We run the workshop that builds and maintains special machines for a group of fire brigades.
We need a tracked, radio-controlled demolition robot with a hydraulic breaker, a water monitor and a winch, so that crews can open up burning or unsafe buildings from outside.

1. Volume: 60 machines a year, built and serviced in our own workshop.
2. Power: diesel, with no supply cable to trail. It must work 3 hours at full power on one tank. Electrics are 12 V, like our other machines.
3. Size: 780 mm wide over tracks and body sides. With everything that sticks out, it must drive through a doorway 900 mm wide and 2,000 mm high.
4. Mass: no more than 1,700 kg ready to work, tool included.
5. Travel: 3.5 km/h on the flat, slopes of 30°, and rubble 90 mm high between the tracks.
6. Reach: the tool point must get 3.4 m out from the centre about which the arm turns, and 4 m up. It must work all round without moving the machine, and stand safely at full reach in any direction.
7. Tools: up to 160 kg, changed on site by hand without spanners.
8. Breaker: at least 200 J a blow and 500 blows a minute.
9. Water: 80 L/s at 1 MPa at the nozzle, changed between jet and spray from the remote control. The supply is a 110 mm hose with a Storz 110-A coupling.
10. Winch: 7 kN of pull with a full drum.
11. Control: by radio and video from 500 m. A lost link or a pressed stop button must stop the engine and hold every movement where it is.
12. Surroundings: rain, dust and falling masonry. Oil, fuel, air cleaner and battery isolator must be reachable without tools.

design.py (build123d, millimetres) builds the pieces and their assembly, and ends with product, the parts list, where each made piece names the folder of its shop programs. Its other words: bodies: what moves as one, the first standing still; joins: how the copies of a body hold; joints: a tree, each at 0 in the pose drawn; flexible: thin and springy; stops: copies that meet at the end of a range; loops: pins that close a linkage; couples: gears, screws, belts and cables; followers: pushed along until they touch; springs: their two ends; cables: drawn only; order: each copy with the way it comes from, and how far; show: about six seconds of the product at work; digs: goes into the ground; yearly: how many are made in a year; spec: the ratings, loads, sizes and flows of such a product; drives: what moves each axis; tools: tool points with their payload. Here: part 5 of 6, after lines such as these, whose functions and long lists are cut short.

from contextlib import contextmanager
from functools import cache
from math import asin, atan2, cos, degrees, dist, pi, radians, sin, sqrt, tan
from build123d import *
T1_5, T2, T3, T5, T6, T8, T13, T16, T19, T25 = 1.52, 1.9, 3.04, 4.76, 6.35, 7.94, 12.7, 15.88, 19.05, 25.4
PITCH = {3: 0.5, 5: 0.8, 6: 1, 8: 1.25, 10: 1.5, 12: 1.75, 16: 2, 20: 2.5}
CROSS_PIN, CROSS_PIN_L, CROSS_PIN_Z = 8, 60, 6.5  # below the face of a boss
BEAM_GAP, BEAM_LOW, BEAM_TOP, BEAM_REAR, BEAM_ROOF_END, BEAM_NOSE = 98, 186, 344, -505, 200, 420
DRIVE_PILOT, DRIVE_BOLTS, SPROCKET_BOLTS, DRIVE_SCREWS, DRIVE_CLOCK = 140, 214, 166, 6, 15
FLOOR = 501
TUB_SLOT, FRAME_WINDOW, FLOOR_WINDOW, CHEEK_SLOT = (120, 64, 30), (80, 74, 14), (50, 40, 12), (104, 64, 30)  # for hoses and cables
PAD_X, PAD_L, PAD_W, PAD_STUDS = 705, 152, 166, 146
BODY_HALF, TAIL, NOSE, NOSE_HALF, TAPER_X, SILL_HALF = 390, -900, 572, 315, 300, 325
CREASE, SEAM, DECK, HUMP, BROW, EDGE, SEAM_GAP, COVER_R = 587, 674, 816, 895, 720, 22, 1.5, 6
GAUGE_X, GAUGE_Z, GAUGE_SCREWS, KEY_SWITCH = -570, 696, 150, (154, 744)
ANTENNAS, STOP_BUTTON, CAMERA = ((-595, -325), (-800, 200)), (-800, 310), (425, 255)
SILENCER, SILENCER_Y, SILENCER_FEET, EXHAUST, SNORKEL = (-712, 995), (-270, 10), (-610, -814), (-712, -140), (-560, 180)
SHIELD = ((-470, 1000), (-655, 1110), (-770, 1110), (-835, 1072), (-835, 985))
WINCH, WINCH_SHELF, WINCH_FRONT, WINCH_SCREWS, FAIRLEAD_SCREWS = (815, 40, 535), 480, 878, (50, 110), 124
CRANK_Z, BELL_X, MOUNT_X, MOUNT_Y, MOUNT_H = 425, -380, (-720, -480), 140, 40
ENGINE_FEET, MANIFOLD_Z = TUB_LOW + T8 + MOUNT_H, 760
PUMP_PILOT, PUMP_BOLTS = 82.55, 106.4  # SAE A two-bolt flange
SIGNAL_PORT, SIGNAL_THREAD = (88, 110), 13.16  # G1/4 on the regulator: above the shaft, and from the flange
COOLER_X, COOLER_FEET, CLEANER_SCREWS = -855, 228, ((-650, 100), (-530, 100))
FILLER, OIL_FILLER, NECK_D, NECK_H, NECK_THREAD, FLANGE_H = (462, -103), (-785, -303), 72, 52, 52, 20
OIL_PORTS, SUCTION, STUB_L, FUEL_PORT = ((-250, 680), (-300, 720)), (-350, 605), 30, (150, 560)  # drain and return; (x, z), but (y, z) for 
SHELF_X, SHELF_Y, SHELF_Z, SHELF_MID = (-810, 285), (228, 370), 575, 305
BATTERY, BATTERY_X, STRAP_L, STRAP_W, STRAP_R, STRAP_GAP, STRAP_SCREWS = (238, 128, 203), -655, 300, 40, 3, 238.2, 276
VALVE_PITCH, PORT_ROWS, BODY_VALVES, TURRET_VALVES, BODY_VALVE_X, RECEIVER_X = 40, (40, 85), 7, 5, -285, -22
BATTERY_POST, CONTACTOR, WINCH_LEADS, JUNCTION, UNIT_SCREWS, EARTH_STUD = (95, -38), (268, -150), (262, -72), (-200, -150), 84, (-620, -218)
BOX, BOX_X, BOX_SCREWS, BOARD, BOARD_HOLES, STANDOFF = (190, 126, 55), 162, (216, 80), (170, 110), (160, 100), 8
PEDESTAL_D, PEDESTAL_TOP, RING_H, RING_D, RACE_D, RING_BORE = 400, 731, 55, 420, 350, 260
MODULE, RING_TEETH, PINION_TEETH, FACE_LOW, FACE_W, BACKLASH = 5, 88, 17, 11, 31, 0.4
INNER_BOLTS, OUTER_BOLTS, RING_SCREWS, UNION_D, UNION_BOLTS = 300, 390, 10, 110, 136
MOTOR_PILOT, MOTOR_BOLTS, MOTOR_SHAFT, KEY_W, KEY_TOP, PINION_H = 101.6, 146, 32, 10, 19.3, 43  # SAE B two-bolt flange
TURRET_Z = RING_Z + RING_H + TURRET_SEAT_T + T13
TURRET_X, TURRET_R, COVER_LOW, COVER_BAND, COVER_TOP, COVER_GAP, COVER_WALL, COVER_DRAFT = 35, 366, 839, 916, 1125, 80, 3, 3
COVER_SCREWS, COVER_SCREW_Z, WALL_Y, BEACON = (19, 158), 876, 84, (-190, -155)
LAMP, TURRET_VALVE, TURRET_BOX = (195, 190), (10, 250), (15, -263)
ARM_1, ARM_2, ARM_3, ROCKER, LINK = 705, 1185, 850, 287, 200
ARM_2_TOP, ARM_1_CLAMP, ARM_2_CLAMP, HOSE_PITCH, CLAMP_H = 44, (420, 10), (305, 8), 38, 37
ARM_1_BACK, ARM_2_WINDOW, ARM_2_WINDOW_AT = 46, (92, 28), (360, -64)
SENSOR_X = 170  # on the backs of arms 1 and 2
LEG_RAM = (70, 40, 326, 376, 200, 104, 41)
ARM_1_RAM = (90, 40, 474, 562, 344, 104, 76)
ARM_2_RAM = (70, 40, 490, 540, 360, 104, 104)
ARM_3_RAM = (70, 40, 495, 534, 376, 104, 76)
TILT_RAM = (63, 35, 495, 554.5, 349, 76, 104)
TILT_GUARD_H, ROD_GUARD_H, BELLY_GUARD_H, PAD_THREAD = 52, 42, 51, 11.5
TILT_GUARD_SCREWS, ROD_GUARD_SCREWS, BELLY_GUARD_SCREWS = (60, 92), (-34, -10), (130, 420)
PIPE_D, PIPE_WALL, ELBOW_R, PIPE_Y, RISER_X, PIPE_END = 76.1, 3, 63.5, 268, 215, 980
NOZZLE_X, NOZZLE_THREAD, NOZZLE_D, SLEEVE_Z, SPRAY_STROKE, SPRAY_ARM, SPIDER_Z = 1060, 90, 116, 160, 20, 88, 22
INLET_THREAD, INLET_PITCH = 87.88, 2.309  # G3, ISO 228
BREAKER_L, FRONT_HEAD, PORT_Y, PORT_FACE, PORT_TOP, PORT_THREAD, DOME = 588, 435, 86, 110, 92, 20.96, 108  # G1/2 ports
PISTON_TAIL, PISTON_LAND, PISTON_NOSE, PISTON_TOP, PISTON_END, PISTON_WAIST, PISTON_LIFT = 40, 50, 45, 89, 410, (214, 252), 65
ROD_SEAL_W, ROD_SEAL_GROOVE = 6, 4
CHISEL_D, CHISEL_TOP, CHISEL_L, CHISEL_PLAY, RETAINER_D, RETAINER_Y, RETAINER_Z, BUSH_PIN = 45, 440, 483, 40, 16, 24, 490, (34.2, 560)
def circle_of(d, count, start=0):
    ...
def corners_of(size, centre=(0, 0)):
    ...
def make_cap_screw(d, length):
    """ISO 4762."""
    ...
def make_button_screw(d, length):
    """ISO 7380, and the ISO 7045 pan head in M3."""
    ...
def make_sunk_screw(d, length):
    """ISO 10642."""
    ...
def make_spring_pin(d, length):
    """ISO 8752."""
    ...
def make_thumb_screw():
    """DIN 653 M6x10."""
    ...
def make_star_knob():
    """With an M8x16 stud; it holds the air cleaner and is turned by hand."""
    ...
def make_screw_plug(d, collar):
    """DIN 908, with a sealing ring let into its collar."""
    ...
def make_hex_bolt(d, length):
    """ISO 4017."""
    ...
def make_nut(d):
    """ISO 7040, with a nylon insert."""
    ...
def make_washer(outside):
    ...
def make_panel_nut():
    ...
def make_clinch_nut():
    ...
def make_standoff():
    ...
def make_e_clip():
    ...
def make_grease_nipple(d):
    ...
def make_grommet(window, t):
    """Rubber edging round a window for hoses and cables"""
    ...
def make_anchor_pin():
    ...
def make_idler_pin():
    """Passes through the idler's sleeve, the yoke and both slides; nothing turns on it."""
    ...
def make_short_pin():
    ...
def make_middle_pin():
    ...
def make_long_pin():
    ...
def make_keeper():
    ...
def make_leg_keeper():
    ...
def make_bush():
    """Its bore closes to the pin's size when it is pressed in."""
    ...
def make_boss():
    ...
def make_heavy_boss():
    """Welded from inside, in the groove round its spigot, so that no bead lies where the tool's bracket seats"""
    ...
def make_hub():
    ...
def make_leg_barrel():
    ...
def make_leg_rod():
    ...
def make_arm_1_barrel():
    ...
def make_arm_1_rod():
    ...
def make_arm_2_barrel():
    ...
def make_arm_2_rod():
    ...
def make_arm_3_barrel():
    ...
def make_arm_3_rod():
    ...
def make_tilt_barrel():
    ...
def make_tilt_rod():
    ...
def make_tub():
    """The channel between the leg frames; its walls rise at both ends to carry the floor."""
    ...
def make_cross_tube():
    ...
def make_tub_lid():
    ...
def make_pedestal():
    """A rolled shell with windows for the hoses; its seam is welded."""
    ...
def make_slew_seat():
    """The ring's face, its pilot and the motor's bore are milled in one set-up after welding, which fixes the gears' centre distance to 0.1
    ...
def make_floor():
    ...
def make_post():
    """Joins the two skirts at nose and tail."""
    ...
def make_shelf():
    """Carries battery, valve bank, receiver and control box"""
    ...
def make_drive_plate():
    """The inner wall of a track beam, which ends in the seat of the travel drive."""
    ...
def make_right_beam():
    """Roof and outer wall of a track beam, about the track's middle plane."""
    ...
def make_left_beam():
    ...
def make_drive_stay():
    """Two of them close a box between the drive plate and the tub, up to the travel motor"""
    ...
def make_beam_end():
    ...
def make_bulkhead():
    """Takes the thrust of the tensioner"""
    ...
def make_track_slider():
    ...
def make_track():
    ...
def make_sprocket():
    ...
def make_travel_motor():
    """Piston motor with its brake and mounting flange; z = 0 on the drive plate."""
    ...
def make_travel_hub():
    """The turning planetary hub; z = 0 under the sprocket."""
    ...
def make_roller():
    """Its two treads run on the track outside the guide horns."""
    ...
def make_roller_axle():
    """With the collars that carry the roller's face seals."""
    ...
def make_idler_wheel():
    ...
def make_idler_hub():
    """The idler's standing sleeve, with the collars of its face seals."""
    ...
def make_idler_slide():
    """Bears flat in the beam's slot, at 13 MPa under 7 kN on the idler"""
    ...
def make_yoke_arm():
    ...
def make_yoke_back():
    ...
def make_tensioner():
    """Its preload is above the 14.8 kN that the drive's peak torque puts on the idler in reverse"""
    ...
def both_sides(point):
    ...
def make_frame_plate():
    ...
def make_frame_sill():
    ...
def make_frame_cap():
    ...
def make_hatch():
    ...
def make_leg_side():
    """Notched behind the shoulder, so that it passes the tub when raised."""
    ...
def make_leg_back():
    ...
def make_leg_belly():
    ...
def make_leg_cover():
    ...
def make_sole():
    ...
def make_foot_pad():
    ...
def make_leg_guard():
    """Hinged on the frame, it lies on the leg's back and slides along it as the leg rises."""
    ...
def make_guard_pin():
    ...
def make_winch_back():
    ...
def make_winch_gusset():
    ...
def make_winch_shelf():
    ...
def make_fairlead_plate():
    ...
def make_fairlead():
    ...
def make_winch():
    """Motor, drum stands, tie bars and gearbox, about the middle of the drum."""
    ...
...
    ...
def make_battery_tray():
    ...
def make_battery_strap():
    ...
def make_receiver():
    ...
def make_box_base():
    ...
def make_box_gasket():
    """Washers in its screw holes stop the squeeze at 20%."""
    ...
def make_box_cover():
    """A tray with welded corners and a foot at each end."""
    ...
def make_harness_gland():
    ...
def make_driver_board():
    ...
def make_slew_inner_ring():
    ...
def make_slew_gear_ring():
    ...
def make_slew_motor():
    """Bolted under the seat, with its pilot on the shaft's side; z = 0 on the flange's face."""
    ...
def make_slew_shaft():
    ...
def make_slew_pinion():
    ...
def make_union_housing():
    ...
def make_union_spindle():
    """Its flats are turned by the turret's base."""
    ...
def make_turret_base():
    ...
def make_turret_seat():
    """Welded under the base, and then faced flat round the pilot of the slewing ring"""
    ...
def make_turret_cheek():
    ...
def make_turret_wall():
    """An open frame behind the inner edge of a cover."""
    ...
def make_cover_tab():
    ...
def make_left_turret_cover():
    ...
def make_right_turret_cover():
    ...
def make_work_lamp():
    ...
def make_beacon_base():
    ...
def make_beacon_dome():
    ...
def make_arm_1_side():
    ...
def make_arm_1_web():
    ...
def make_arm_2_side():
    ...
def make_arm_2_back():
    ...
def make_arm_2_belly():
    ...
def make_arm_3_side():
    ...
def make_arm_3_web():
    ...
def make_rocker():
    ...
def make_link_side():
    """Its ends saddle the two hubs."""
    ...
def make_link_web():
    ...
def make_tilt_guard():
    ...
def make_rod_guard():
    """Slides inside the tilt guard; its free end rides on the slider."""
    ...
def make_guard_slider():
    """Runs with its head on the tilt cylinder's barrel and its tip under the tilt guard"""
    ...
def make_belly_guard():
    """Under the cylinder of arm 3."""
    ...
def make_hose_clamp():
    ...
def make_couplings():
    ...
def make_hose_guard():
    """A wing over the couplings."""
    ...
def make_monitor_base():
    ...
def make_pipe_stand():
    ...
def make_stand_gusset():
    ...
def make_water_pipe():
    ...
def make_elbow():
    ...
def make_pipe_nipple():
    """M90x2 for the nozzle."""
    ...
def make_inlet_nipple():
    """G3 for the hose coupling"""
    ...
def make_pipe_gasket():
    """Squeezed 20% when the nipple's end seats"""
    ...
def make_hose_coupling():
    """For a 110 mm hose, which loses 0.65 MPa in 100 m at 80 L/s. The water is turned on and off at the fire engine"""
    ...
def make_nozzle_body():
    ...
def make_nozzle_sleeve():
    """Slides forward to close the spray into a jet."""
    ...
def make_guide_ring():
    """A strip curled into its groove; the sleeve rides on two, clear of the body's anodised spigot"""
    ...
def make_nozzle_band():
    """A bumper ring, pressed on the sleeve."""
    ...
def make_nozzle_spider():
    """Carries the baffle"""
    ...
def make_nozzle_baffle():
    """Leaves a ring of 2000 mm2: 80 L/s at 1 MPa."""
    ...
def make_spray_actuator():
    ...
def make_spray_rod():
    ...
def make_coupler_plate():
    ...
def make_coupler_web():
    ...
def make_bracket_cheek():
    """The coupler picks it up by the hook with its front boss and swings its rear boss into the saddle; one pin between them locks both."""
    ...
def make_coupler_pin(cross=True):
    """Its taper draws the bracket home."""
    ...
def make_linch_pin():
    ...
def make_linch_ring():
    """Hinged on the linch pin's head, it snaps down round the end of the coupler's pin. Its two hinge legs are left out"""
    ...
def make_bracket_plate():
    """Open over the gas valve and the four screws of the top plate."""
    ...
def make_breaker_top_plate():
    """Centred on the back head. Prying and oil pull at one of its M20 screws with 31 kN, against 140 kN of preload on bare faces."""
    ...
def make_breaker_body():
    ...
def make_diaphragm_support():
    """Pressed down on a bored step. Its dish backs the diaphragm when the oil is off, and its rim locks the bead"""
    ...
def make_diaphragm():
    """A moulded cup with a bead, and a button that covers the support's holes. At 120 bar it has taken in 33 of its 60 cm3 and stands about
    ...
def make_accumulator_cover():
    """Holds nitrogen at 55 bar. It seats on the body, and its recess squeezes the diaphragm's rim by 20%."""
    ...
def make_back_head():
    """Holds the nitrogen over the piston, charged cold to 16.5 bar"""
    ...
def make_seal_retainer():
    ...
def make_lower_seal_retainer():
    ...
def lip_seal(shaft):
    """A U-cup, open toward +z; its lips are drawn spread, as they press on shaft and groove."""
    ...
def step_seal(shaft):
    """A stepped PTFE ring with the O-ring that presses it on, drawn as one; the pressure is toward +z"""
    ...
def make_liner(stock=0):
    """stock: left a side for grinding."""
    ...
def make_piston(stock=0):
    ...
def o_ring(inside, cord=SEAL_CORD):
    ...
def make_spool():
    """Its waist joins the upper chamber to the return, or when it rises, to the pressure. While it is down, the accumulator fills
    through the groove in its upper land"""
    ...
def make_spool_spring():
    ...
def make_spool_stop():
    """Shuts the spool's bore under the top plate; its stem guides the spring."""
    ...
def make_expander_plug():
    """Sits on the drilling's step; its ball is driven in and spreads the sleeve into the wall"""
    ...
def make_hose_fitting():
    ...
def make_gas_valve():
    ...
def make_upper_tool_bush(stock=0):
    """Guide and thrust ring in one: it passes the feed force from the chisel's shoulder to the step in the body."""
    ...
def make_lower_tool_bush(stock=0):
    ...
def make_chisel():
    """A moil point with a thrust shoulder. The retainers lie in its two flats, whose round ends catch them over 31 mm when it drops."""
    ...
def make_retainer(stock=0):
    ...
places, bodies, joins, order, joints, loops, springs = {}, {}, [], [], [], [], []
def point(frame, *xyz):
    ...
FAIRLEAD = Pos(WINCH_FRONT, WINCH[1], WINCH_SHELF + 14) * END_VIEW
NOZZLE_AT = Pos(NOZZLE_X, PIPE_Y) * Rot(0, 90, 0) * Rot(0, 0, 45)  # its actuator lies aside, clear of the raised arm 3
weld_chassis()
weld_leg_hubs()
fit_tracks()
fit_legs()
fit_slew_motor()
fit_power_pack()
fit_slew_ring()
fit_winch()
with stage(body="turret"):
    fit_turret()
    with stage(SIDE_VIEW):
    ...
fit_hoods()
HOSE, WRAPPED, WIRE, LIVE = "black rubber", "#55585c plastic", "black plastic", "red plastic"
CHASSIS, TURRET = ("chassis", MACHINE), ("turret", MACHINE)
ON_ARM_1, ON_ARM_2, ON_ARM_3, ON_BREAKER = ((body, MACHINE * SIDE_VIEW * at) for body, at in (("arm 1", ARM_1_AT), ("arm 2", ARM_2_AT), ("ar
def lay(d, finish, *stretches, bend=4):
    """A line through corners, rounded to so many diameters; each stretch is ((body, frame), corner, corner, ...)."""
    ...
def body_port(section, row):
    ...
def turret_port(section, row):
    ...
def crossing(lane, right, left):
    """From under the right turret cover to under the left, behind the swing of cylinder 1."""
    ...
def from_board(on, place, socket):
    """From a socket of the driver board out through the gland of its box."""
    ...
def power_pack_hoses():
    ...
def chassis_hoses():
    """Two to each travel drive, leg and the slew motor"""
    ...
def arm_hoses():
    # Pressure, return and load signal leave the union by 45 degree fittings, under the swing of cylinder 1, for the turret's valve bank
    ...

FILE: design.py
def wiring():
    plus, minus = ((BATTERY_X + x, SHELF_MID + y) for x, y in both_sides(BATTERY_POST))
    top = SHELF_Z + T2 + BATTERY[2] + 12

    def receiver(x, y, z=785):
        return (RECEIVER_X + x, SHELF_MID + y, z), (RECEIVER_X + x, SHELF_MID + y, SHELF_Z + 150)

    yield lay(10, LIVE, (CHASSIS, (plus[0] + 56, plus[1] - 10, top), (-460, plus[1] - 10, top), (-470, 160, 640), (-500, 132, 560), (-500, 132, 518)))  # starter
    earth = (minus[0] + 48, minus[1] - 24)
    yield lay(11, WIRE, (CHASSIS, (*earth, top), (earth[0], 226, top - 20), (-730, 150, 580), (-730, 98, 580)))  # earth, from the isolator
    yield lay(11, WIRE, (CHASSIS, (-700, -98, 440), (-700, -160, 440), (EARTH_STUD[0], -170, 470), (EARTH_STUD[0], -180, FLOOR + 9), (EARTH_STUD[0], EARTH_STUD[1] + 14, FLOOR + 7)))  # engine block to chassis
    yield lay(7, LIVE, (CHASSIS, (-650, -132, 600), (-422, -132, 600), (-422, 100, 745), (-445, plus[1] + 2, top), (plus[0] + 56, plus[1] + 2, top)))  # alternator
    x, y, z = CONTACTOR[0] - 32, CONTACTOR[1], FLOOR + 24
    feed = ((plus[0] + 56, plus[1] - 19, top), (-470, plus[1] - 19, top), (-400, 120, 770), (-400, -100, 690), (-400, -190, 545))
    for finish, lane, start in ((LIVE, 0, feed), (WIRE, 14, ((-480, -98, 560), (-480, -190, 545)))):
        yield lay(11, finish, (CHASSIS, *start, (-300, -215, z + 8 - lane), (100, -215, z + 8 - lane), (190, y - 25, z + 8 - lane), (x, y - 25, z + 8 - lane)))  # to the winch's contactor
        down = [(WINCH_LEADS[0] - 7 + lane, *at) for at in ((y + 38, z), (WINCH_LEADS[1], z), (WINCH_LEADS[1], 466), (-12 + lane, 466))]
        yield lay(11, finish, (CHASSIS, *down, (598, -12 + lane, 466), (700, -26 + lane, 520), (745, -50 + lane, WINCH[2] + 10), (WINCH[0] - 40, -50 + lane, WINCH[2] + 10)))  # and on to the winch, between the raised leg guards
    yield lay(5, "zinc steel", (CHASSIS, (*WINCH[:2], WINCH[2] - 38), point(FAIRLEAD, 0, 0, -20), point(FAIRLEAD, 0, 0, 35)))  # the winch's rope, wound right in
    for (x, y), finish, lane in (((plus[0] + 25, plus[1]), LIVE, -48), ((earth[0], earth[1] + 4), WIRE, -38)):
        yield lay(5, finish, (CHASSIS, (x, y, top + 8), (x, y, top + 35), (-500, SHELF_MID + lane, top + 35), (-430, SHELF_MID + lane, 785), *receiver(-18, lane)))  # supply
    yield lay(6, WIRE, (CHASSIS, (-640, 130, 650), (-640, 130, 690), (-500, 225, 740), (-420, 240, 775), *receiver(-18, -24, 775)))  # fuel and starter solenoids, senders
    yield lay(4, WIRE, (CHASSIS, (OIL_PORTS[1][0], -120, OIL_PORTS[1][1] + 42), (OIL_PORTS[1][0], -120, 790), (-300, 280, 790), *receiver(-6, -24, 790)))  # filter's blockage switch
    yield lay(6, WIRE, (CHASSIS, (*STOP_BUTTON, HUMP - 30), (*STOP_BUTTON, 820), (-500, 345, 810), (-430, 345, 785), *receiver(-18, 40)))
    yield lay(5, WIRE, (CHASSIS, (*ANTENNAS[0], HUMP - 12), (*ANTENNAS[0], 805), (-300, -230, 800), (-300, 295, 800), *receiver(-18, -10, 800)))
    yield lay(5, WIRE, (CHASSIS, (*ANTENNAS[1], HUMP - 12), (ANTENNAS[1][0] + 12, ANTENNAS[1][1] + 12, 868), (-740, 325, 845), (-430, 325, 785), *receiver(-18, 20)))
    yield lay(5, WIRE, (CHASSIS, (KEY_SWITCH[0], 58 - BODY_HALF, KEY_SWITCH[1]), (KEY_SWITCH[0], -295, KEY_SWITCH[1]), (200, -260, 803), (325, -150, 803), (325, 150, 803), *receiver(18, -40, 803)))  # key switch
    yield lay(5, WIRE, (CHASSIS, point(on_slope(*CAMERA), 0, 11, -10), (420, 310, 775), (300, 345, 790), *receiver(18, 40, 790)))  # camera
    yield lay(9, WIRE, (CHASSIS, (RECEIVER_X + 32, 260, 690), (120, 230, 690), (115, 199, 585), (17.5, 30.3, 585)))  # to the slip ring
    yield lay(5, WIRE, (CHASSIS, (RECEIVER_X + 32, 275, 715), (200, 200, 700), (325, 70, 690), (325, CONTACTOR[1], 690), (*CONTACTOR, 650), (*CONTACTOR, FLOOR + 38)))  # contactor's coils
    box = Pos(BOX_X, SHELF_MID, SHELF_Z)
    for socket, y in ((0, -8), (3, 8)):
        yield lay(6, WIRE, from_board(CHASSIS, box, socket), (CHASSIS, *receiver(18, y, 775)))
    for socket, y in ((1, SHELF_MID - 22), (2, SHELF_MID + 22)):
        yield lay(6, WIRE, from_board(CHASSIS, box, socket), (CHASSIS, (-100, y, 760), (body_port(6, 0)[0], y, SHELF_Z + 179), (body_port(0, 0)[0], y, SHELF_Z + 178)))  # along the coils' plugs
    box, coils = Pos(*TURRET_BOX, TURRET_Z), TURRET_Z + 179

    def slip_ring(x):
        return (x, -150, 885), (x, -28, 885), (x, -28, TURRET_Z + 2)

    yield lay(6, WIRE, from_board(TURRET, box, 0), (TURRET, (8, -150, 1036), *slip_ring(8)))  # supply
    rows = [(x, TURRET_VALVE[1] + y, coils) for x, y in ((-190, -22), (125, -22), (125, 22), (turret_port(0, 0)[0], 22))]
    yield lay(6, WIRE, from_board(TURRET, box, 1), (TURRET, (-190, -200, coils), *crossing(5, 130, 150), *rows))

    def junction(x, y, z):
        return (JUNCTION[0] + x, JUNCTION[1] + y, TURRET_Z + 55), (JUNCTION[0] + x, JUNCTION[1] + y, z)

    yield lay(6, WIRE, from_board(TURRET, box, 2), (TURRET, *junction(20, -25, 980)[::-1]))
    yield lay(6, WIRE, from_board(TURRET, box, 3), (TURRET, (*TURRET_BOX, 1060), *junction(5, -25, 1010)[::-1]))  # bus, sensor inputs and earth
    yield lay(6, WIRE, (TURRET, *junction(20, 8, 950), (-90, -150, 950), (-60, -150, 885), *slip_ring(-4)))  # bus
    back = LAMP[0] - 22
    yield lay(5, WIRE, (TURRET, *junction(20, -10, 990), (100, -LAMP[1], 990), (back, -LAMP[1], 990)))  # right lamp
    yield lay(5, WIRE, (TURRET, *junction(-15, 25, 935), *crossing(2, 110, 120), (-215, 170, 1040), (120, 170, 1040), (140, LAMP[1], 1020), (back, LAMP[1], 1020)))  # left lamp
    yield lay(5, WIRE, (TURRET, *junction(-5, 25, 948), *crossing(3, 110, 170), (-150, TURRET_VALVE[1], coils + 15), (TURRET_VALVE[0], TURRET_VALVE[1], coils + 15), (TURRET_VALVE[0], TURRET_VALVE[1] + 10, coils - 4)))  # breaker's coil
    yield lay(5, WIRE, (TURRET, *junction(-15, -5, 1040), (*BEACON, 1080), (*BEACON, COVER_TOP - 12)))  # beacon
    sensor_1, sensor_2 = ((SENSOR_X, back + 9, -18) for back in (ARM_1_BACK, ARM_2_TOP))
    riser = (TURRET, *junction(5, 25, 960), *crossing(4, 110, 105), (-225, 140, 1015), (-10, 140, 1015), (5, 75, 1015))
    yield lay(5, WIRE, riser, (ON_ARM_1, (*sensor_1[:2], -62), sensor_1))  # sensor of arm 1
    yield lay(5, WIRE, riser, (ON_ARM_1, (310, 62, -40), (510, 112, -70), (ARM_1 + 50, 45, -110)), (ON_ARM_2, (*sensor_2[:2], -70), sensor_2), bend=8)  # sensor of arm 2
    arm_2 = (ON_ARM_2, (200, 62, 58), (610, 58, 58), (760, 58, -48), (855, 90, -42), (868, PIPE_Y - 20, -42), point(NOZZLE_AT, 20, -58, -10), point(NOZZLE_AT, 0, -SPRAY_ARM, 76))
    yield lay(6, WIRE, (TURRET, *junction(20, 25, 985), (40, -125, 985), (40, -72, 1050)), (ON_ARM_1, (300, 50, 72), (510, 112, 70), (ARM_1 + 50, 45, 110)), arm_2, bend=12)  # spray actuator


# Rails
#   12 V battery: 45 Ah, with the fuse block on its plus post and the isolator on its minus post. Starter 150 A (unfused, as usual) on 25 mm2;
#     winch 200 A at its rated pull (940 W at the drum, 40% overall; fuse 250 A, contactor 300 A) on 35 mm2; alternator 60 A (fuse 80 A).
#     The engine block is the earth, and a 35 mm2 strap bonds it to the chassis.
#   12 V switched: fuse 30 A in the block and key switch, to the receiver (1.5 A) and the camera (0.4 A).
#   12 V safe: from the receiver's two-channel stop relay (30 A), whose coils are in series with the stop button's two contacts; a lost radio
#     link drops it too. It feeds the fuel solenoid (1 A) and both driver boards (fuse 10 A each; the turret's through the slip ring), so a stop
#     kills the engine and centres every spool, and the load-holding valves and spring brakes hold.
#   5 V logic: a regulator on each board, 0.1 A.
# Consumers
#   Body board, sockets J3 and J4, along the body valve bank: 14 coils of 1.2 A (tracks, legs, slew; six at once at most); the contactor's two coils
#     and the senders are looped through the receiver's plugs. Its inputs: oil pressure, coolant temperature, filter blockage.
#     Track and slew brakes are released, and the second speed is chosen, by the motors' own oil pressure.
#   Turret board, socket J3, along the turret valve bank: 8 coils of arms 1 to 3 and tilt. J4, through the junction box: breaker coil,
#     two lamps of 1.5 A, beacon 0.8 A, and the spray actuator's two direction inputs, 1.5 A.
#     J2, also through the junction box: the earth of actuator and sensors, and the sensors of arms 1 and 2, 0.03 A each. Their difference is the angle between the two arms,
#     and the board slows and stops both cylinders at the ends of its range. The other axes end with their strokes and are steered by eye.
#   Each board measures the current of every pair of coils, regulates it, and cuts the coils' plus on a short or a stuck output.
#   CAN runs from the receiver to socket J2 of both boards, the turret's through the slip ring and the junction box.
cables = [*power_pack_hoses(), *chassis_hoses(), *arm_hoses(), *wiring()]


def copies(piece, shape):
    return [place * shape for place in places[piece]]


if __name__ == "__main__":
    assembly = Compound(children=[
        *copies("Cross pin", make_spring_pin(CROSS_PIN, CROSS_PIN_L)),  # Cross pin
        *copies("Thumb screw", make_thumb_screw()),  # Thumb screw
        *copies("Star knob", make_star_knob()),  # Star knob
        *copies("Washer", make_washer(18)),  # Washer
        *copies("Limiter washer", make_washer(12)),  # Limiter washer
        *copies("Panel nut", make_panel_nut()),  # Panel nut
        *copies("Clinch nut", make_clinch_nut()),  # Clinch nut
        *copies("Standoff", make_standoff()),  # Standoff
        *copies("E clip", make_e_clip()),  # E clip
        *copies("Grease nipple", make_grease_nipple(6)),  # Grease nipple
        *copies("Tub grommet", make_grommet(TUB_SLOT, T8)),  # Tub grommet
        *copies("Frame grommet", make_grommet(FRAME_WINDOW, T8)),  # Frame grommet
        *copies("Floor grommet", make_grommet(FLOOR_WINDOW, T8)),  # Floor grommet
        *copies("Cheek grommet", make_grommet(CHEEK_SLOT, T19)),  # Cheek grommet
        *copies("Anchor pin", make_anchor_pin()),  # Anchor pin
        *copies("Idler pin", make_idler_pin()),  # Idler pin
        *copies("Short pin", make_short_pin()),  # Short pin
        *copies("Middle pin", make_middle_pin()),  # Middle pin
        *copies("Leg pin", make_middle_pin()),  # Leg pin
        *copies("Long pin", make_long_pin()),  # Long pin
        *copies("Keeper", make_keeper()),  # Keeper
        *copies("Leg keeper", make_leg_keeper()),  # Leg keeper
        *copies("Bush", make_bush()),  # Bush
        *copies("Boss", make_boss()),  # Boss
        *copies("Leg boss", make_boss()),  # Leg boss
        *copies("Heavy boss", make_heavy_boss()),  # Heavy boss
        *copies("Rocker boss", make_heavy_boss()),  # Rocker boss
        *copies("Hub", make_hub()),  # Hub
        *copies("Leg hub", make_hub()),  # Leg hub
        *copies("Leg barrel", make_leg_barrel()),  # Leg barrel
        *copies("Leg rod", make_leg_rod()),  # Leg rod
        *copies("Arm 1 barrel", make_arm_1_barrel()),  # Arm 1 barrel
        *copies("Arm 1 rod", make_arm_1_rod()),  # Arm 1 rod
        *copies("Arm 2 barrel", make_arm_2_barrel()),  # Arm 2 barrel
        *copies("Arm 2 rod", make_arm_2_rod()),  # Arm 2 rod
        *copies("Arm 3 barrel", make_arm_3_barrel()),  # Arm 3 barrel
        *copies("Arm 3 rod", make_arm_3_rod()),  # Arm 3 rod
        *copies("Tilt barrel", make_tilt_barrel()),  # Tilt barrel
        *copies("Tilt rod", make_tilt_rod()),  # Tilt rod
        *copies("Tub", make_tub()),  # Tub
        *copies("Cross tube", make_cross_tube()),  # Cross tube
        *copies("Tub lid", make_tub_lid()),  # Tub lid
        *copies("Pedestal", make_pedestal()),  # Pedestal
        *copies("Slew seat", make_slew_seat()),  # Slew seat
        *copies("Floor", make_floor()),  # Floor
        *copies("Post", make_post()),  # Post
        *copies("Shelf", make_shelf()),  # Shelf
        *copies("Drive plate", make_drive_plate()),  # Drive plate
        *copies("Drive stay", make_drive_stay()),  # Drive stay
        *copies("Right beam", make_right_beam()),  # Right beam
        *copies("Left beam", make_left_beam()),  # Left beam
        *copies("Beam end", make_beam_end()),  # Beam end
        *copies("Bulkhead", make_bulkhead()),  # Bulkhead
        *copies("Track slider", make_track_slider()),  # Track slider
        *copies("Track", make_track()),  # Track
        *copies("Sprocket", make_sprocket()),  # Sprocket
        *copies("Travel motor", make_travel_motor()),  # Travel motor
        *copies("Travel hub", make_travel_hub()),  # Travel hub
        *copies("Roller", make_roller()),  # Roller
        *copies("Roller axle", make_roller_axle()),  # Roller axle
        *copies("Idler wheel", make_idler_wheel()),  # Idler wheel
        *copies("Idler hub", make_idler_hub()),  # Idler hub
        *copies("Idler slide", make_idler_slide()),  # Idler slide
        *copies("Yoke arm", make_yoke_arm()),  # Yoke arm
        *copies("Yoke back", make_yoke_back()),  # Yoke back
        *copies("Tensioner", make_tensioner()),  # Tensioner
        *copies("Frame plate", make_frame_plate()),  # Frame plate
        *copies("Frame sill", make_frame_sill()),  # Frame sill
        *copies("Frame cap", make_frame_cap()),  # Frame cap
        *copies("Hatch", make_hatch()),  # Hatch
        *copies("Leg side", make_leg_side()),  # Leg side
        *copies("Leg back", make_leg_back()),  # Leg back
        *copies("Leg belly", make_leg_belly()),  # Leg belly
        *copies("Leg cover", make_leg_cover()),  # Leg cover
        *copies("Sole", make_sole()),  # Sole
        *copies("Foot pad", make_foot_pad()),  # Foot pad
        *copies("Leg guard", make_leg_guard()),  # Leg guard
        *copies("Guard pin", make_guard_pin()),  # Guard pin
        *copies("Winch back", make_winch_back()),  # Winch back
        *copies("Winch gusset", make_winch_gusset()),  # Winch gusset
        *copies("Winch shelf", make_winch_shelf()),  # Winch shelf
        *copies("Fairlead plate", make_fairlead_plate()),  # Fairlead plate
        *copies("Fairlead", make_fairlead()),  # Fairlead
        *copies("Winch", make_winch()),  # Winch
        *copies("Winch drum", make_winch_drum()),  # Winch drum
        *copies("Rope end", make_rope_end()),  # Rope end
        *copies("Winch end cap", make_winch_end_cap()),  # Winch end cap
        *copies("Left skirt", make_left_skirt()),  # Left skirt
        *copies("Right skirt", make_right_skirt()),  # Right skirt
        *copies("Front rail", make_front_rail()),  # Front rail
        *copies("Rear rail", make_rear_rail()),  # Rear rail
        *copies("Front hood", make_front_hood()),  # Front hood
        *copies("Left middle hood", make_left_middle_hood()),  # Left middle hood
        *copies("Right middle hood", make_right_middle_hood()),  # Right middle hood
        *copies("Hood tab", make_hood_tab()),  # Hood tab
        *copies("Deck bearer", make_deck_bearer()),  # Deck bearer
        *copies("Engine hood", make_engine_hood()),  # Engine hood
        *copies("Service lid", make_service_lid()),  # Service lid
        *copies("Filler lid", make_filler_lid()),  # Filler lid
        *copies("Heat shield", make_heat_shield()),  # Heat shield
        *copies("Shield end", make_shield_end()),  # Shield end
        *copies("Silencer", make_silencer()),  # Silencer
        *copies("Antenna", make_antenna()),  # Antenna
        *copies("Stop button", make_stop_button()),  # Stop button
        *copies("Key switch", make_key_switch()),  # Key switch
        *copies("Camera", make_camera()),  # Camera
        *copies("Camera lens", make_camera_lens()),  # Camera lens
        *copies("Engine", make_engine()),  # Engine
        *copies("Exhaust hose", make_exhaust_hose()),  # Exhaust hose
        *copies("Exhaust clamp", make_exhaust_clamp()),  # Exhaust clamp
        *copies("Engine mount", make_engine_mount()),  # Engine mount
        *copies("Pump", make_pump()),  # Pump
        *copies("Shuttle valve", make_shuttle_valve()),  # Shuttle valve
        *copies("Cooler", make_cooler()),  # Cooler
        *copies("Cooler baffle", make_cooler_baffle()),  # Cooler baffle
        *copies("Air cleaner", make_air_cleaner()),  # Air cleaner
        *copies("Rain cap", make_rain_cap()),  # Rain cap
        *copies("Oil tank top", make_oil_tank_top()),  # Oil tank top
        *copies("Oil tank bottom", make_oil_tank_bottom()),  # Oil tank bottom
        *copies("Oil tank end", make_oil_tank_end()),  # Oil tank end
        *copies("Oil tank front", make_oil_tank_front()),  # Oil tank front
        *copies("Fuel tank top", make_fuel_tank_top()),  # Fuel tank top
        *copies("Fuel tank bottom", make_fuel_tank_bottom()),  # Fuel tank bottom
        *copies("Fuel tank end", make_fuel_tank_end()),  # Fuel tank end
        *copies("Tank foot", make_tank_foot()),  # Tank foot
        *copies("Tank port", make_tank_port()),  # Tank port
        *copies("Drain plug", make_screw_plug(PORT_THREAD, 26)),  # Drain plug
        *copies("Suction stub", make_suction_stub()),  # Suction stub
        *copies("Gauge boss", make_gauge_boss()),  # Gauge boss
        *copies("Level gauge", make_level_gauge()),  # Level gauge
        *copies("Banjo bolt", make_banjo_bolt()),  # Banjo bolt
        *copies("Filler flange", make_filler_flange()),  # Filler flange
        *copies("Filler neck", make_filler_neck()),  # Filler neck
        *copies("Filler cap", make_filler_cap()),  # Filler cap
        *copies("Filler collar", make_filler_collar()),  # Filler collar
        *copies("Body valve bank", make_body_valve_bank()),  # Body valve bank
        *copies("Turret valve bank", make_turret_valve_bank()),  # Turret valve bank
        *copies("Return filter", make_return_filter()),  # Return filter
        *copies("Battery", make_battery()),  # Battery
        *copies("Fuse block", make_fuse_block()),  # Fuse block
        *copies("Battery isolator", make_battery_isolator()),  # Battery isolator
        *copies("Earth lug", make_earth_lug()),  # Earth lug
        *copies("Winch contactor", make_winch_contactor()),  # Winch contactor
        *copies("Junction box", make_junction_box()),  # Junction box
        *copies("Arm sensor", make_arm_sensor()),  # Arm sensor
        *copies("Battery tray", make_battery_tray()),  # Battery tray
        *copies("Battery strap", make_battery_strap()),  # Battery strap
        *copies("Receiver", make_receiver()),  # Receiver
        *copies("Box base", make_box_base()),  # Box base
        *copies("Box gasket", make_box_gasket()),  # Box gasket
        *copies("Box cover", make_box_cover()),  # Box cover
        *copies("Harness gland", make_harness_gland()),  # Harness gland
        *copies("Driver board", make_driver_board()),  # Driver board
        *copies("Slew inner ring", make_slew_inner_ring()),  # Slew inner ring
        *copies("Slew gear ring", make_slew_gear_ring()),  # Slew gear ring
        *copies("Slew motor", make_slew_motor()),  # Slew motor
        *copies("Slew shaft", make_slew_shaft()),  # Slew shaft
        *copies("Slew pinion", make_slew_pinion()),  # Slew pinion
        *copies("Union housing", make_union_housing()),  # Union housing
        *copies("Union spindle", make_union_spindle()),  # Union spindle
        *copies("Turret base", make_turret_base()),  # Turret base
        *copies("Turret seat", make_turret_seat()),  # Turret seat
        *copies("Turret cheek", make_turret_cheek()),  # Turret cheek
        *copies("Turret wall", make_turret_wall()),  # Turret wall
        *copies("Cover tab", make_cover_tab()),  # Cover tab
        *copies("Left turret cover", make_left_turret_cover()),  # Left turret cover
        *copies("Right turret cover", make_right_turret_cover()),  # Right turret cover
        *copies("Work lamp", make_work_lamp()),  # Work lamp
        *copies("Beacon base", make_beacon_base()),  # Beacon base
        *copies("Beacon dome", make_beacon_dome()),  # Beacon dome
        *copies("Arm 1 side", make_arm_1_side()),  # Arm 1 side
        *copies("Arm 1 web", make_arm_1_web()),  # Arm 1 web
        *copies("Arm 2 side", make_arm_2_side()),  # Arm 2 side
        *copies("Arm 2 back", make_arm_2_back()),  # Arm 2 back
        *copies("Arm 2 belly", make_arm_2_belly()),  # Arm 2 belly
        *copies("Arm 3 side", make_arm_3_side()),  # Arm 3 side
        *copies("Arm 3 web", make_arm_3_web()),  # Arm 3 web
        *copies("Rocker", make_rocker()),  # Rocker
        *copies("Link side", make_link_side()),  # Link side
        *copies("Link web", make_link_web()),  # Link web
        *copies("Tilt guard", make_tilt_guard()),  # Tilt guard
        *copies("Rod guard", make_rod_guard()),  # Rod guard
        *copies("Guard slider", make_guard_slider()),  # Guard slider
        *copies("Belly guard", make_belly_guard()),  # Belly guard
        *copies("Hose clamp", make_hose_clamp()),  # Hose clamp
        *copies("Couplings", make_couplings()),  # Couplings
        *copies("Hose guard", make_hose_guard()),  # Hose guard
        *copies("Monitor base", make_monitor_base()),  # Monitor base
        *copies("Pipe stand", make_pipe_stand()),  # Pipe stand
        *copies("Stand gusset", make_stand_gusset()),  # Stand gusset
        *copies("Water pipe", make_water_pipe()),  # Water pipe
        *copies("Elbow", make_elbow()),  # Elbow
        *copies("Pipe nipple", make_pipe_nipple()),  # Pipe nipple
        *copies("Inlet nipple", make_inlet_nipple()),  # Inlet nipple
        *copies("Pipe gasket", make_pipe_gasket()),  # Pipe gasket
        *copies("Hose coupling", make_hose_coupling()),  # Hose coupling
        *copies("Nozzle body", make_nozzle_body()),  # Nozzle body
        *copies("Nozzle sleeve", make_nozzle_sleeve()),  # Nozzle sleeve
        *copies("Guide ring", make_guide_ring()),  # Guide ring
        *copies("Sleeve seal", o_ring(103)),  # Sleeve seal
        *copies("Nozzle band", make_nozzle_band()),  # Nozzle band
        *copies("Nozzle spider", make_nozzle_spider()),  # Nozzle spider
        *copies("Nozzle baffle", make_nozzle_baffle()),  # Nozzle baffle
        *copies("Spray actuator", make_spray_actuator()),  # Spray actuator
        *copies("Spray rod", make_spray_rod()),  # Spray rod
        *copies("Coupler plate", make_coupler_plate()),  # Coupler plate
        *copies("Coupler web", make_coupler_web()),  # Coupler web
        *copies("Bracket cheek", make_bracket_cheek()),  # Bracket cheek
        *copies("Coupler pin", make_coupler_pin()),  # Coupler pin
        *copies("Linch pin", make_linch_pin()),  # Linch pin
        *copies("Linch ring", make_linch_ring()),  # Linch ring
        *copies("Bracket plate", make_bracket_plate()),  # Bracket plate
        *copies("Breaker top plate", make_breaker_top_plate()),  # Breaker top plate
        *copies("Breaker body", make_breaker_body()),  # Breaker body
        *copies("Diaphragm support", make_diaphragm_support()),  # Diaphragm support
        *copies("Diaphragm", make_diaphragm()),  # Diaphragm
        *copies("Accumulator cover", make_accumulator_cover()),  # Accumulator cover
        *copies("Back head", make_back_head()),  # Back head
        *copies("Seal retainer", make_seal_retainer()),  # Seal retainer
        *copies("Lower seal retainer", make_lower_seal_retainer()),  # Lower seal retainer
        *copies("Liner", make_liner()),  # Liner
        *copies("Piston", make_piston()),  # Piston
        *copies("Upper piston seal", lip_seal(PISTON_TAIL)),  # Upper piston seal
        *copies("Upper step seal", step_seal(PISTON_TAIL)),  # Upper step seal
        *copies("Gas seal", lip_seal(PISTON_TAIL)),  # Gas seal
        *copies("Lower piston seal", lip_seal(PISTON_NOSE)),  # Lower piston seal
        *copies("Lower step seal", step_seal(PISTON_NOSE)),  # Lower step seal
        *copies("Piston wiper", lip_seal(PISTON_NOSE)),  # Piston wiper
        *copies("Chisel wiper", lip_seal(CHISEL_D)),  # Chisel wiper
        *copies("Stack seal", o_ring(70)),  # Stack seal
        *copies("Stop seal", o_ring(16, 2.5)),  # Stop seal
        *copies("Spool", make_spool()),  # Spool
        *copies("Spool spring", make_spool_spring()),  # Spool spring
        *copies("Spool stop", make_spool_stop()),  # Spool stop
        *copies("Oil plug", make_screw_plug(16, 21)),  # Oil plug
        *copies("Expander plug", make_expander_plug()),  # Expander plug
        *copies("Hose fitting", make_hose_fitting()),  # Hose fitting
        *copies("Gas valve", make_gas_valve()),  # Gas valve
        *copies("Upper tool bush", make_upper_tool_bush()),  # Upper tool bush
        *copies("Lower tool bush", make_lower_tool_bush()),  # Lower tool bush
        *copies("Chisel", make_chisel()),  # Chisel
        *copies("Retainer", make_retainer()),  # Retainer
        *copies("Lock pin", make_spring_pin(10, 90)),  # Lock pin
        *copies("Keeper screw", make_sunk_screw(8, 20)),  # Keeper screw
        *copies("Keeper bolt", make_hex_bolt(8, 20)),  # Keeper bolt
        *copies("Head screw", make_cap_screw(20, 50)),  # Head screw
        *copies("Cover screw", make_button_screw(6, 10)),  # Cover screw
        *copies("Button screw M6x12", make_button_screw(6, 12)),  # Button screw M6x12
        *copies("Button screw M8x12", make_button_screw(8, 12)),  # Button screw M8x12
        *copies("Board screw", make_button_screw(3, 6)),  # Board screw
        *copies("Baffle screw", make_cap_screw(8, 25)),  # Baffle screw
        *copies("Cap screw M5x16", make_cap_screw(5, 16)),  # Cap screw M5x16

        *copies("Cap screw M6x12", make_cap_screw(6, 12)),  # Cap screw M6x12
        *copies("Cap screw M6x35", make_cap_screw(6, 35)),  # Cap screw M6x35
        *copies("Cap screw M8x16", make_cap_screw(8, 16)),  # Cap screw M8x16
        *copies("Cap screw M8x25", make_cap_screw(8, 25)),  # Cap screw M8x25
        *copies("Cap screw M8x40", make_cap_screw(8, 40)),  # Cap screw M8x40
        *copies("Cap screw M8x45", make_cap_screw(8, 45)),  # Cap screw M8x45
        *copies("Cap screw M10x20", make_cap_screw(10, 20)),  # Cap screw M10x20
        *copies("Cap screw M10x30", make_cap_screw(10, 30)),  # Cap screw M10x30
        *copies("Cap screw M12x30", make_cap_screw(12, 30)),  # Cap screw M12x30
        *copies("Cap screw M12x45", make_cap_screw(12, 45)),  # Cap screw M12x45
        *copies("Bolt M12x30", make_hex_bolt(12, 30)),  # Bolt M12x30
        *copies("Bolt M16x60", make_hex_bolt(16, 60)),  # Bolt M16x60
        *copies("Nut M8", make_nut(8)),  # Nut M8
        *copies("Nut M16", make_nut(16)),  # Nut M16
    ])

S355, DC01, C45, CRMO, WEAR_STEEL = "structural steel S355", "steel DC01", "steel C45", "alloy steel 42CrMo4", "wear steel 450 HB"
STAINLESS, BRONZE, ALUMINIUM, NBR, ACETAL = "stainless steel 304", "phosphor bronze", "aluminium 6061-T6", "rubber NBR", "acetal (POM)"
ORANGE, BLACK, YELLOW, TAN = "#f8571a paint", "#19191b paint", "#f6cc14 paint", "#8f8058 paint"
STEEL, ZINC, DARK, ANODISED = "steel", "zinc steel", "blackened steel", "black anodised"
TRAVEL_DRIVE = "automatic two-speed piston travel motor with planetary gearbox 37:1, spring brake and face seals"
TRACK_ROLLER = "track roller 100 x 92 for 150 mm rubber tracks: hardened shaft, oil filled, with face seals"
TRACK_IDLER = "front idler 268 for 150 mm rubber tracks: hardened sleeve, oil filled, with face seals"
SLEW_RING = "four-point ball slewing ring, module 5, 88 teeth, sealed"
SLEW_MOTOR = "orbital hydraulic motor 200 cm3 with holding brake and crossover relief, SAE B"
UNION = "four-way rotary union with six-way slip ring, 30 A"
WINCH_NAME = "electric winch 13 kN: 12 V 1.6 kW motor, planetary gearbox, brake and drum"
SPRAY_ACTUATOR = "linear actuator 12 V 1.5 A, 500 N, 20 mm, self-locking"
CAMERA_NAME, BEACON_NAME = "bullet camera 12 V 4 W, IP67", "LED beacon 12 V 10 W"


def thread(d, start, end, male=False, pitch=None):
    return {"male": male, "d": d, "pitch": pitch or PITCH[d], "from": list(start), "to": list(end)}


PANEL_THREAD = thread(22, (0, 0, 0), (0, 0, -12), male=True, pitch=1.5)
ENGINE_THREADS = [
    *[thread(10, (x, y, ENGINE_FEET), (x, y, ENGINE_FEET + 20)) for x in MOUNT_X for y in (-MOUNT_Y, MOUNT_Y)],
    *[thread(10, (BELL_X, y, CRANK_Z), (BELL_X - 22, y, CRANK_Z)) for y in (-PUMP_BOLTS / 2, PUMP_BOLTS / 2)],
    *[thread(8, (*p, MANIFOLD_Z), (*p, MANIFOLD_Z - 18)) for p in CLEANER_SCREWS],
]


def made(folder, material, finish, *threads):
    return {"folder": folder, "material": material, "finish": finish, **({"threads": threads} if threads else {})}


def bought(name, grams, finish, *threads):
    return {"bought": name, "grams": grams, "finish": finish, **({"threads": threads} if threads else {})}


def edging(window):
    return {**bought(f"rubber edge grommet strip for a window {window[0]} x {window[1]}", 15, "black rubber"), "material": NBR}


def rod_seal(kind, shaft, material="TPU"):
    return {**bought(f"{kind} {shaft} x {shaft + 2 * ROD_SEAL_GROOVE} x {ROD_SEAL_W} for hydraulic breakers", 4, "#2a5caa plastic"), "material": material}


def ram_name(ram):
    return f"hydraulic cylinder {ram[0]}/{ram[1]} x {ram[4]}, 21 MPa, with load-holding valve and bushed, greased eyes"


def ends(joint, moving, stops):
    return [{"joint": joint, "at": at, "between": [moving, stop]} for at, stop in stops.items()]


def oil_way(start, end, **valve):
    return {"of": "oil", "bar": 120, "in": point(ON_BREAKER[1], *start), "out": point(ON_BREAKER[1], *end), **valve}


def drive(joint, fixed, moving, rated, peak, speed):
    return {"joint": joint, "by": [fixed, moving], "rated": rated, "peak": peak, "speed": speed, "brake": True}


product = {
    "name": "Tracked fire and rescue demolition robot with breaker",
    "yearly": 60,
    "pieces": {
        "Cross pin": bought("spring pin ISO 8752 8x60", 14, DARK),
        "Thumb screw": bought("knurled thumb screw DIN 653 M6x10", 20, ZINC, thread(6, (0, 0, 0), (0, 0, -10), male=True)),
        "Star knob": bought("star knob 40 with steel stud M8x16, glass-filled nylon", 40, "black plastic", thread(8, (0, 0, 0), (0, 0, -16), male=True)),
        "Washer": bought("wide washer ISO 7093, 6.4 x 18", 3, ZINC),
        "Limiter washer": {"bought": "ISO7089 M6"},
        "Panel nut": bought("panel nut M22x1.5", 12, ZINC, thread(22, (0, 0, 0), (0, 0, 6), pitch=1.5)),
        "Clinch nut": {"bought": "CLINCH M6"},
        "Standoff": {"bought": "STANDOFF M3x8"},
        "E clip": {"bought": "DIN6799 12"},
        "Grease nipple": bought("grease nipple DIN 71412 A M6", 4, ZINC, thread(6, (0, 0, 0), (0, 0, -5), male=True)),
        "Tub grommet": edging(TUB_SLOT),
        "Frame grommet": edging(FRAME_WINDOW),
        "Floor grommet": edging(FLOOR_WINDOW),
        "Cheek grommet": edging(CHEEK_SLOT),
        "Anchor pin": made("anchor_pin", CRMO, DARK),
        "Idler pin": made("idler_pin", CRMO, DARK),
        "Short pin": made("short_pin", CRMO, STEEL),
        "Middle pin": made("middle_pin", CRMO, STEEL),
        "Leg pin": made("middle_pin", CRMO, DARK),
        "Long pin": made("long_pin", CRMO, STEEL),
        "Keeper": made("keeper", S355, ZINC),
        "Leg keeper": made("leg_keeper", S355, DARK),
        "Bush": made("bush", BRONZE, "bronze"),
        "Boss": made("boss", S355, ORANGE),
        "Leg boss": made("boss", S355, BLACK),
        "Heavy boss": made("heavy_boss", S355, BLACK),
        "Rocker boss": made("heavy_boss", S355, ORANGE),
        "Hub": made("hub", S355, ORANGE),
        "Leg hub": made("hub", S355, BLACK),
        "Leg barrel": bought(ram_name(LEG_RAM), 6800, BLACK),
        "Leg rod": bought(ram_name(LEG_RAM), 4400, "chrome"),
        "Arm 1 barrel": bought(ram_name(ARM_1_RAM), 13000, BLACK),
        "Arm 1 rod": bought(ram_name(ARM_1_RAM), 7900, "chrome"),
        "Arm 2 barrel": bought(ram_name(ARM_2_RAM), 10500, BLACK),
        "Arm 2 rod": bought(ram_name(ARM_2_RAM), 7500, "chrome"),
        "Arm 3 barrel": bought(ram_name(ARM_3_RAM), 9500, BLACK, *[thread(8, (x, -BELLY_GUARD_H, 0), (x, PAD_THREAD - BELLY_GUARD_H, 0)) for x in BELLY_GUARD_SCREWS]),
        "Arm 3 rod": bought(ram_name(ARM_3_RAM), 5800, "chrome"),
        "Tilt barrel": bought(ram_name(TILT_RAM), 7200, BLACK, *[thread(8, (x, TILT_GUARD_H, 0), (x, TILT_GUARD_H - PAD_THREAD, 0)) for x in TILT_GUARD_SCREWS]),
        "Tilt rod": bought(ram_name(TILT_RAM), 5400, "chrome", *[thread(8, (x, ROD_GUARD_H, 0), (x, ROD_GUARD_H - PAD_THREAD, 0)) for x in ROD_GUARD_SCREWS]),
        "Tub": made("tub", S355, BLACK),
        "Cross tube": made("cross_tube", S355, BLACK),
        "Tub lid": made("tub_lid", S355, BLACK),
        "Pedestal": made("pedestal", S355, BLACK),
        "Slew seat": made("slew_seat", S355, BLACK),
        "Floor": made("floor", S355, BLACK),
        "Post": made("post", S355, BLACK),
        "Shelf": made("shelf", S355, BLACK),
        "Drive plate": made("drive_plate", S355, BLACK),
        "Drive stay": made("drive_stay", S355, BLACK),
        "Right beam": made("right_beam", S355, BLACK),
        "Left beam": made("left_beam", S355, BLACK),
        "Beam end": made("beam_end", S355, BLACK),
        "Bulkhead": made("bulkhead", S355, BLACK),
        "Track slider": made("track_slider", S355, BLACK),
        "Track": {**bought("endless rubber track belt 150 x 72 x 42 with steel cords and cores", 24000, "black rubber"), "material": "rubber NR"},
        "Sprocket": made("sprocket", WEAR_STEEL, BLACK),
        "Travel motor": bought(TRAVEL_DRIVE, 11000, BLACK),
        "Travel hub": bought(TRAVEL_DRIVE, 9000, BLACK, *[thread(10, (*p, 0), (*p, -16)) for p in circle_of(SPROCKET_BOLTS, DRIVE_SCREWS)]),
        "Roller": bought(TRACK_ROLLER, 2600, BLACK),
        "Roller axle": bought(TRACK_ROLLER, 1000, DARK, *[thread(12, (0, 0, side * BEAM_GAP / 2), (0, 0, side * (BEAM_GAP / 2 - 26))) for side in (-1, 1)]),
        "Idler wheel": bought(TRACK_IDLER, 7900, BLACK),
        "Idler hub": bought(TRACK_IDLER, 1000, DARK),
        "Idler slide": made("idler_slide", WEAR_STEEL, DARK),
        "Yoke arm": made("yoke_arm", S355, BLACK),
        "Yoke back": made("yoke_back", S355, BLACK),
        "Tensioner": bought("track tensioner: grease cylinder with recoil spring preloaded to 16 kN, 30 mm stroke", 5600, BLACK, thread(16, (0, 0, 0), (0, 0, -18), male=True)),
        "Frame plate": made("frame_plate", S355, BLACK),
        "Frame sill": made("frame_sill", S355, BLACK),
        "Frame cap": made("frame_cap", S355, BLACK),
        "Hatch": made("hatch", DC01, BLACK),
        "Leg side": made("leg_side", S355, BLACK),
        "Leg back": made("leg_back", S355, BLACK),
        "Leg belly": made("leg_belly", S355, BLACK),
        "Leg cover": made("leg_cover", DC01, BLACK),
        "Sole": made("sole", S355, BLACK),
        "Foot pad": bought("rubber-metal buffer plate 150 x 165 with two M8 studs", 1400, "black rubber", *[thread(8, (0, y, 0), (0, y, 20), male=True) for y in (-PAD_STUDS / 2, PAD_STUDS / 2)]),
        "Leg guard": made("leg_guard", DC01, BLACK),
        "Guard pin": made("guard_pin", C45, DARK),
        "Winch back": made("winch_back", S355, BLACK),
        "Winch gusset": made("winch_gusset", S355, BLACK),
        "Winch shelf": made("winch_shelf", S355, BLACK),
        "Fairlead plate": made("fairlead_plate", S355, BLACK),
        "Fairlead": bought("four-roller fairlead", 1100, ZINC),
        "Winch": bought(WINCH_NAME, 6200, BLACK, *[thread(8, (*p, WINCH_SHELF - WINCH[2]), (*p, WINCH_SHELF - WINCH[2] + 16)) for p in corners_of(WINCH_SCREWS)]),
        "Winch drum": bought(WINCH_NAME, 2200, ZINC),
        "Rope end": bought("stainless swaged ball terminal for 5 mm wire rope", 45, "stainless steel"),
        "Winch end cap": bought(WINCH_NAME, 400, "#c8202a paint"),
        "Left skirt": made("left_skirt", DC01, ORANGE),
        "Right skirt": made("right_skirt", DC01, ORANGE),
        "Front rail": made("front_rail", S355, ORANGE),
        "Rear rail": made("rear_rail", S355, ORANGE),
        "Front hood": made("front_hood", DC01, ORANGE),
        "Left middle hood": made("left_middle_hood", DC01, ORANGE),
        "Right middle hood": made("right_middle_hood", DC01, ORANGE),
        "Hood tab": made("hood_tab", S355, ORANGE),
        "Deck bearer": made("deck_bearer", S355, BLACK),
        "Engine hood": made("engine_hood", DC01, ORANGE),
        "Service lid": made("service_lid", DC01, ORANGE),
        "Filler lid": made("filler_lid", DC01, ORANGE),
        "Heat shield": made("heat_shield", STAINLESS, "stainless steel"),
        "Shield end": made("shield_end", STAINLESS, "stainless steel"),
        "Silencer": bought("diesel silencer 150 x 280 with spark arrester", 5500, "stainless steel", *[thread(6, (SILENCER[0], y, SHIELD[1][1] - T1_5), (SILENCER[0], y, SHIELD[1][1] - 16)) for _, y in silencer_feet()[:2]]),
        "Antenna": bought("radio whip antenna on panel base, M22", 450, "light grey plastic", PANEL_THREAD),
        "Stop button": bought("emergency stop button 22 mm, two NC contacts 10 A", 90, "red plastic", PANEL_THREAD),
        "Key switch": bought("key switch 22 mm, 12 V 30 A", 110, "chrome", PANEL_THREAD),
        "Camera": bought(CAMERA_NAME, 520, "white plastic", PANEL_THREAD),
        "Camera lens": bought(CAMERA_NAME, 30, "black plastic"),
        "Engine": bought("three-cylinder water-cooled diesel engine 18.7 kW with starter, fan and 12 V 60 A alternator", 96000, "#303338 paint", *ENGINE_THREADS),
        "Exhaust hose": bought("corrugated stainless exhaust hose 40 x 250", 380, "stainless steel"),
        "Exhaust clamp": bought("stainless bolt clamp 43-47", 50, "stainless steel"),
        "Engine mount": bought("anti-vibration bobbin 50 x 40, M10 male and female", 220, "black rubber", thread(10, (0, 0, 0), (0, 0, -16), male=True), thread(10, (0, 0, MOUNT_H), (0, 0, MOUNT_H - 15))),
        "Pump": bought("load-sensing axial piston pump 18 cm3, 50 L/min, 21 MPa, power limited, SAE A", 13000, "dark grey paint", thread(SIGNAL_THREAD, (0, *SIGNAL_PORT), (0, SIGNAL_PORT[0] - 14, SIGNAL_PORT[1]), pitch=1.337)),
        "Shuttle valve": bought("load-signal shuttle valve G1/4, 35 MPa", 250, ZINC, thread(SIGNAL_THREAD, (0, 0, 0), (0, 0, -11), male=True, pitch=1.337)),
        "Cooler": bought("side-by-side radiator and oil cooler 420 x 365 with fan shroud", 15000, "aluminium", *[thread(6, (-28, *p), (-16, *p)) for p in baffle_screws()]),
        "Cooler baffle": made("cooler_baffle", DC01, BLACK),
        "Air cleaner": bought("dry air cleaner 4 inch with bracket and clipped end cap", 1500, "black plastic", thread(48, (*SNORKEL, 925), (*SNORKEL, 905), male=True, pitch=2)),
        "Rain cap": bought("air intake pre-cleaner cap", 400, "black plastic", thread(48, (0, 0, 0), (0, 0, 24), pitch=2)),
        "Oil tank top": made("oil_tank_top", DC01, BLACK),
        "Oil tank bottom": made("oil_tank_bottom", DC01, BLACK),
        "Oil tank end": made("oil_tank_end", DC01, BLACK),
        "Oil tank front": made("oil_tank_front", DC01, BLACK),
        "Fuel tank top": made("fuel_tank_top", DC01, BLACK),
        "Fuel tank bottom": made("fuel_tank_bottom", DC01, BLACK),
        "Fuel tank end": made("fuel_tank_end", DC01, BLACK),
        "Tank foot": made("tank_foot", S355, BLACK),
        "Tank port": made("tank_port", S355, BLACK),
        "Drain plug": bought("screw plug DIN 908 G1/2 with sealing ring", 45, ZINC, thread(PORT_THREAD, (0, 0, 0), (0, 0, -12), male=True, pitch=1.814)),
        "Suction stub": made("suction_stub", S355, BLACK),
        "Gauge boss": made("gauge_boss", S355, BLACK),
        "Level gauge": bought("oil level gauge, 150 mm between its bolts, with seals", 220, "black plastic"),
        "Banjo bolt": bought("banjo bolt M10 with seals, for a level gauge", 25, ZINC, thread(10, (0, 0, 0), (0, 0, -21), male=True)),
        "Filler flange": made("filler_flange", S355, BLACK, thread(NECK_THREAD, (0, 0, FLANGE_H), (0, 0, 2), pitch=2)),
        "Filler neck": made("filler_neck", S355, ORANGE, thread(NECK_THREAD, (0, 0, 3), (0, 0, FLANGE_H - 4), male=True, pitch=2)),
        "Filler cap": bought("filler cap M52x2, vented by pressure and vacuum valves, 0.1 bar", 180, "aluminium", thread(NECK_THREAD, (0, 0, 0), (0, 0, -14), male=True, pitch=2)),
        "Filler collar": made("filler_collar", NBR, "black rubber"),
        "Body valve bank": bought("pressure-compensated proportional valve bank, 7 sections, 12 V 1.2 A coils", 24000, "dark grey paint"),
        "Turret valve bank": bought("pressure-compensated proportional valve bank, 5 sections, 12 V 1.2 A coils, tool relief 12 MPa", 18000, "dark grey paint"),
        "Return filter": bought("spin-on return filter 10 um with blockage switch, G1/2", 1500, "white paint", thread(PORT_THREAD, (0, 0, 0), (0, 0, -14), male=True, pitch=1.814)),
        "Battery": bought("starter battery 12 V 45 Ah, JIS B24", 12500, "black plastic"),
        "Fuse block": bought("battery terminal clamp with fuses of 250 A, 80 A and 30 A", 180, "red plastic"),
        "Battery isolator": bought("battery terminal clamp with isolator switch 12 V 300 A", 260, "black plastic"),
        "Earth lug": bought("tinned copper cable lug 35 mm2, M8", 15, ZINC),
        "Winch contactor": bought("sealed reversing contactor 12 V 300 A, coils 1.2 A", 480, "black plastic"),
        "Junction box": bought("sealed terminal box, 12 ways, with glands", 220, "light grey plastic"),
        "Arm sensor": bought("gyro-compensated inclination sensor 12 V 0.03 A, 0.5 to 4.5 V, IP69K", 120, "black plastic"),
        "Battery tray": made("battery_tray", DC01, BLACK),
        "Battery strap": made("battery_strap", DC01, BLACK),
        "Receiver": bought("radio receiver and video transmitter 12 V 1.5 A, CAN, two-channel stop relay 30 A, 1000 m", 1200, "yellow plastic"),
        "Box base": made("box_base", DC01, ZINC),
        "Box gasket": made("box_gasket", NBR, "black rubber"),
        "Box cover": made("box_cover", DC01, "light grey paint"),
        "Harness gland": bought("cable gland M22x1.5 with a seal for four cables of 6 mm", 30, "black plastic", PANEL_THREAD),
        "Driver board": made("driver_board", "FR4", "green plastic"),
        "Slew inner ring": bought(SLEW_RING, 14000, STEEL),
        "Slew gear ring": bought(SLEW_RING, 17000, "blackened steel", *[thread(12, (*p, RING_H), (*p, RING_H - 28)) for p in circle_of(OUTER_BOLTS, RING_SCREWS)]),
        "Slew motor": bought(SLEW_MOTOR, 12500, "dark grey paint"),
        "Slew shaft": bought(SLEW_MOTOR, 700, STEEL, thread(8, (0, 0, FACE_LOW + PINION_H - 7.5), (0, 0, FACE_LOW + PINION_H - 26))),
        "Slew pinion": made("slew_pinion", CRMO, STEEL),
        "Union housing": bought(UNION, 7500, "dark grey paint"),
        "Union spindle": bought(UNION, 4500, STEEL),
        "Turret base": made("turret_base", S355, BLACK),
        "Turret seat": made("turret_seat", S355, BLACK),
        "Turret cheek": made("turret_cheek", S355, BLACK),
        "Turret wall": made("turret_wall", S355, BLACK),
        "Cover tab": made("cover_tab", S355, BLACK),
        "Left turret cover": bought("left turret cover to drawing, laid up in 3 mm glass fibre and flame-retardant polyester", 1700, ORANGE),
        "Right turret cover": bought("right turret cover to drawing, laid up in 3 mm glass fibre and flame-retardant polyester", 1700, ORANGE),
        "Work lamp": bought("LED work lamp 12 V 18 W on pedestal", 750, "light grey plastic"),
        "Beacon base": bought(BEACON_NAME, 300, "black plastic", PANEL_THREAD, thread(80, (0, 0, 62), (0, 0, 72), male=True, pitch=2)),
        "Beacon dome": bought(BEACON_NAME, 150, "#b0101c plastic", thread(80, (0, 0, 0), (0, 0, 13), pitch=2)),
        "Arm 1 side": made("arm_1_side", S355, ORANGE),
        "Arm 1 web": made("arm_1_web", S355, ORANGE),
        "Arm 2 side": made("arm_2_side", S355, ORANGE),
        "Arm 2 back": made("arm_2_back", S355, ORANGE),
        "Arm 2 belly": made("arm_2_belly", S355, ORANGE),
        "Arm 3 side": made("arm_3_side", S355, ORANGE),
        "Arm 3 web": made("arm_3_web", S355, ORANGE),
        "Rocker": made("rocker", S355, ORANGE),
        "Link side": made("link_side", S355, ORANGE),
        "Link web": made("link_web", S355, ORANGE),
        "Tilt guard": made("tilt_guard", DC01, BLACK),
        "Rod guard": made("rod_guard", DC01, BLACK),
        "Guard slider": made("guard_slider", ACETAL, "black plastic"),
        "Belly guard": made("belly_guard", DC01, BLACK),
        "Hose clamp": bought("twin hose clamp DIN 3015-3, 28 mm", 110, "black plastic"),
        "Couplings": bought("pair of flat-face quick couplings ISO 16028 in a bulkhead block", 1300, ZINC),
        "Hose guard": made("hose_guard", S355, BLACK),
        "Monitor base": made("monitor_base", STAINLESS, TAN),
        "Pipe stand": made("pipe_stand", STAINLESS, TAN),
        "Stand gusset": made("stand_gusset", STAINLESS, TAN),
        "Water pipe": made("water_pipe", STAINLESS, TAN),
        "Elbow": {**bought("butt-weld elbow 90 degrees, DN65 short radius, EN 10253", 550, TAN), "material": STAINLESS},
        "Pipe nipple": made("pipe_nipple", STAINLESS, TAN, thread(NOZZLE_THREAD, (0, 0, NOZZLE_X - PIPE_END + 22), (0, 0, NOZZLE_X - PIPE_END + 4), male=True, pitch=2)),
        "Inlet nipple": made("inlet_nipple", STAINLESS, TAN, thread(INLET_THREAD, (0, 0, NOZZLE_X - PIPE_END + 22), (0, 0, NOZZLE_X - PIPE_END + 4), male=True, pitch=INLET_PITCH)),
        "Pipe gasket": made("pipe_gasket", NBR, "black rubber"),
        "Hose coupling": bought("Storz 110-A fire hose coupling, G3 inside", 1200, "aluminium", thread(INLET_THREAD, (0, 0, 0), (0, 0, SPIDER_Z), pitch=INLET_PITCH)),
        "Nozzle body": made("nozzle_body", ALUMINIUM, ANODISED, thread(NOZZLE_THREAD, (0, 0, 0), (0, 0, 23), pitch=2)),
        "Nozzle sleeve": made("nozzle_sleeve", ALUMINIUM, ANODISED),
        "Guide ring": {**bought("PTFE guide strip 6 x 1.5", 6, "#6b5a45 plastic"), "material": "PTFE", "flexible": True},
        "Sleeve seal": {"bought": "ORING 103x3.5", "material": NBR},
        "Nozzle band": made("nozzle_band", ALUMINIUM, "aluminium"),
        "Nozzle spider": made("nozzle_spider", STAINLESS, "stainless steel"),
        "Nozzle baffle": made("nozzle_baffle", ALUMINIUM, ANODISED),
        "Spray actuator": bought(SPRAY_ACTUATOR, 600, "black plastic"),
        "Spray rod": bought(SPRAY_ACTUATOR, 90, "blackened steel"),
        "Coupler plate": made("coupler_plate", S355, BLACK),
        "Coupler web": made("coupler_web", S355, BLACK),
        "Bracket cheek": made("bracket_cheek", S355, BLACK),
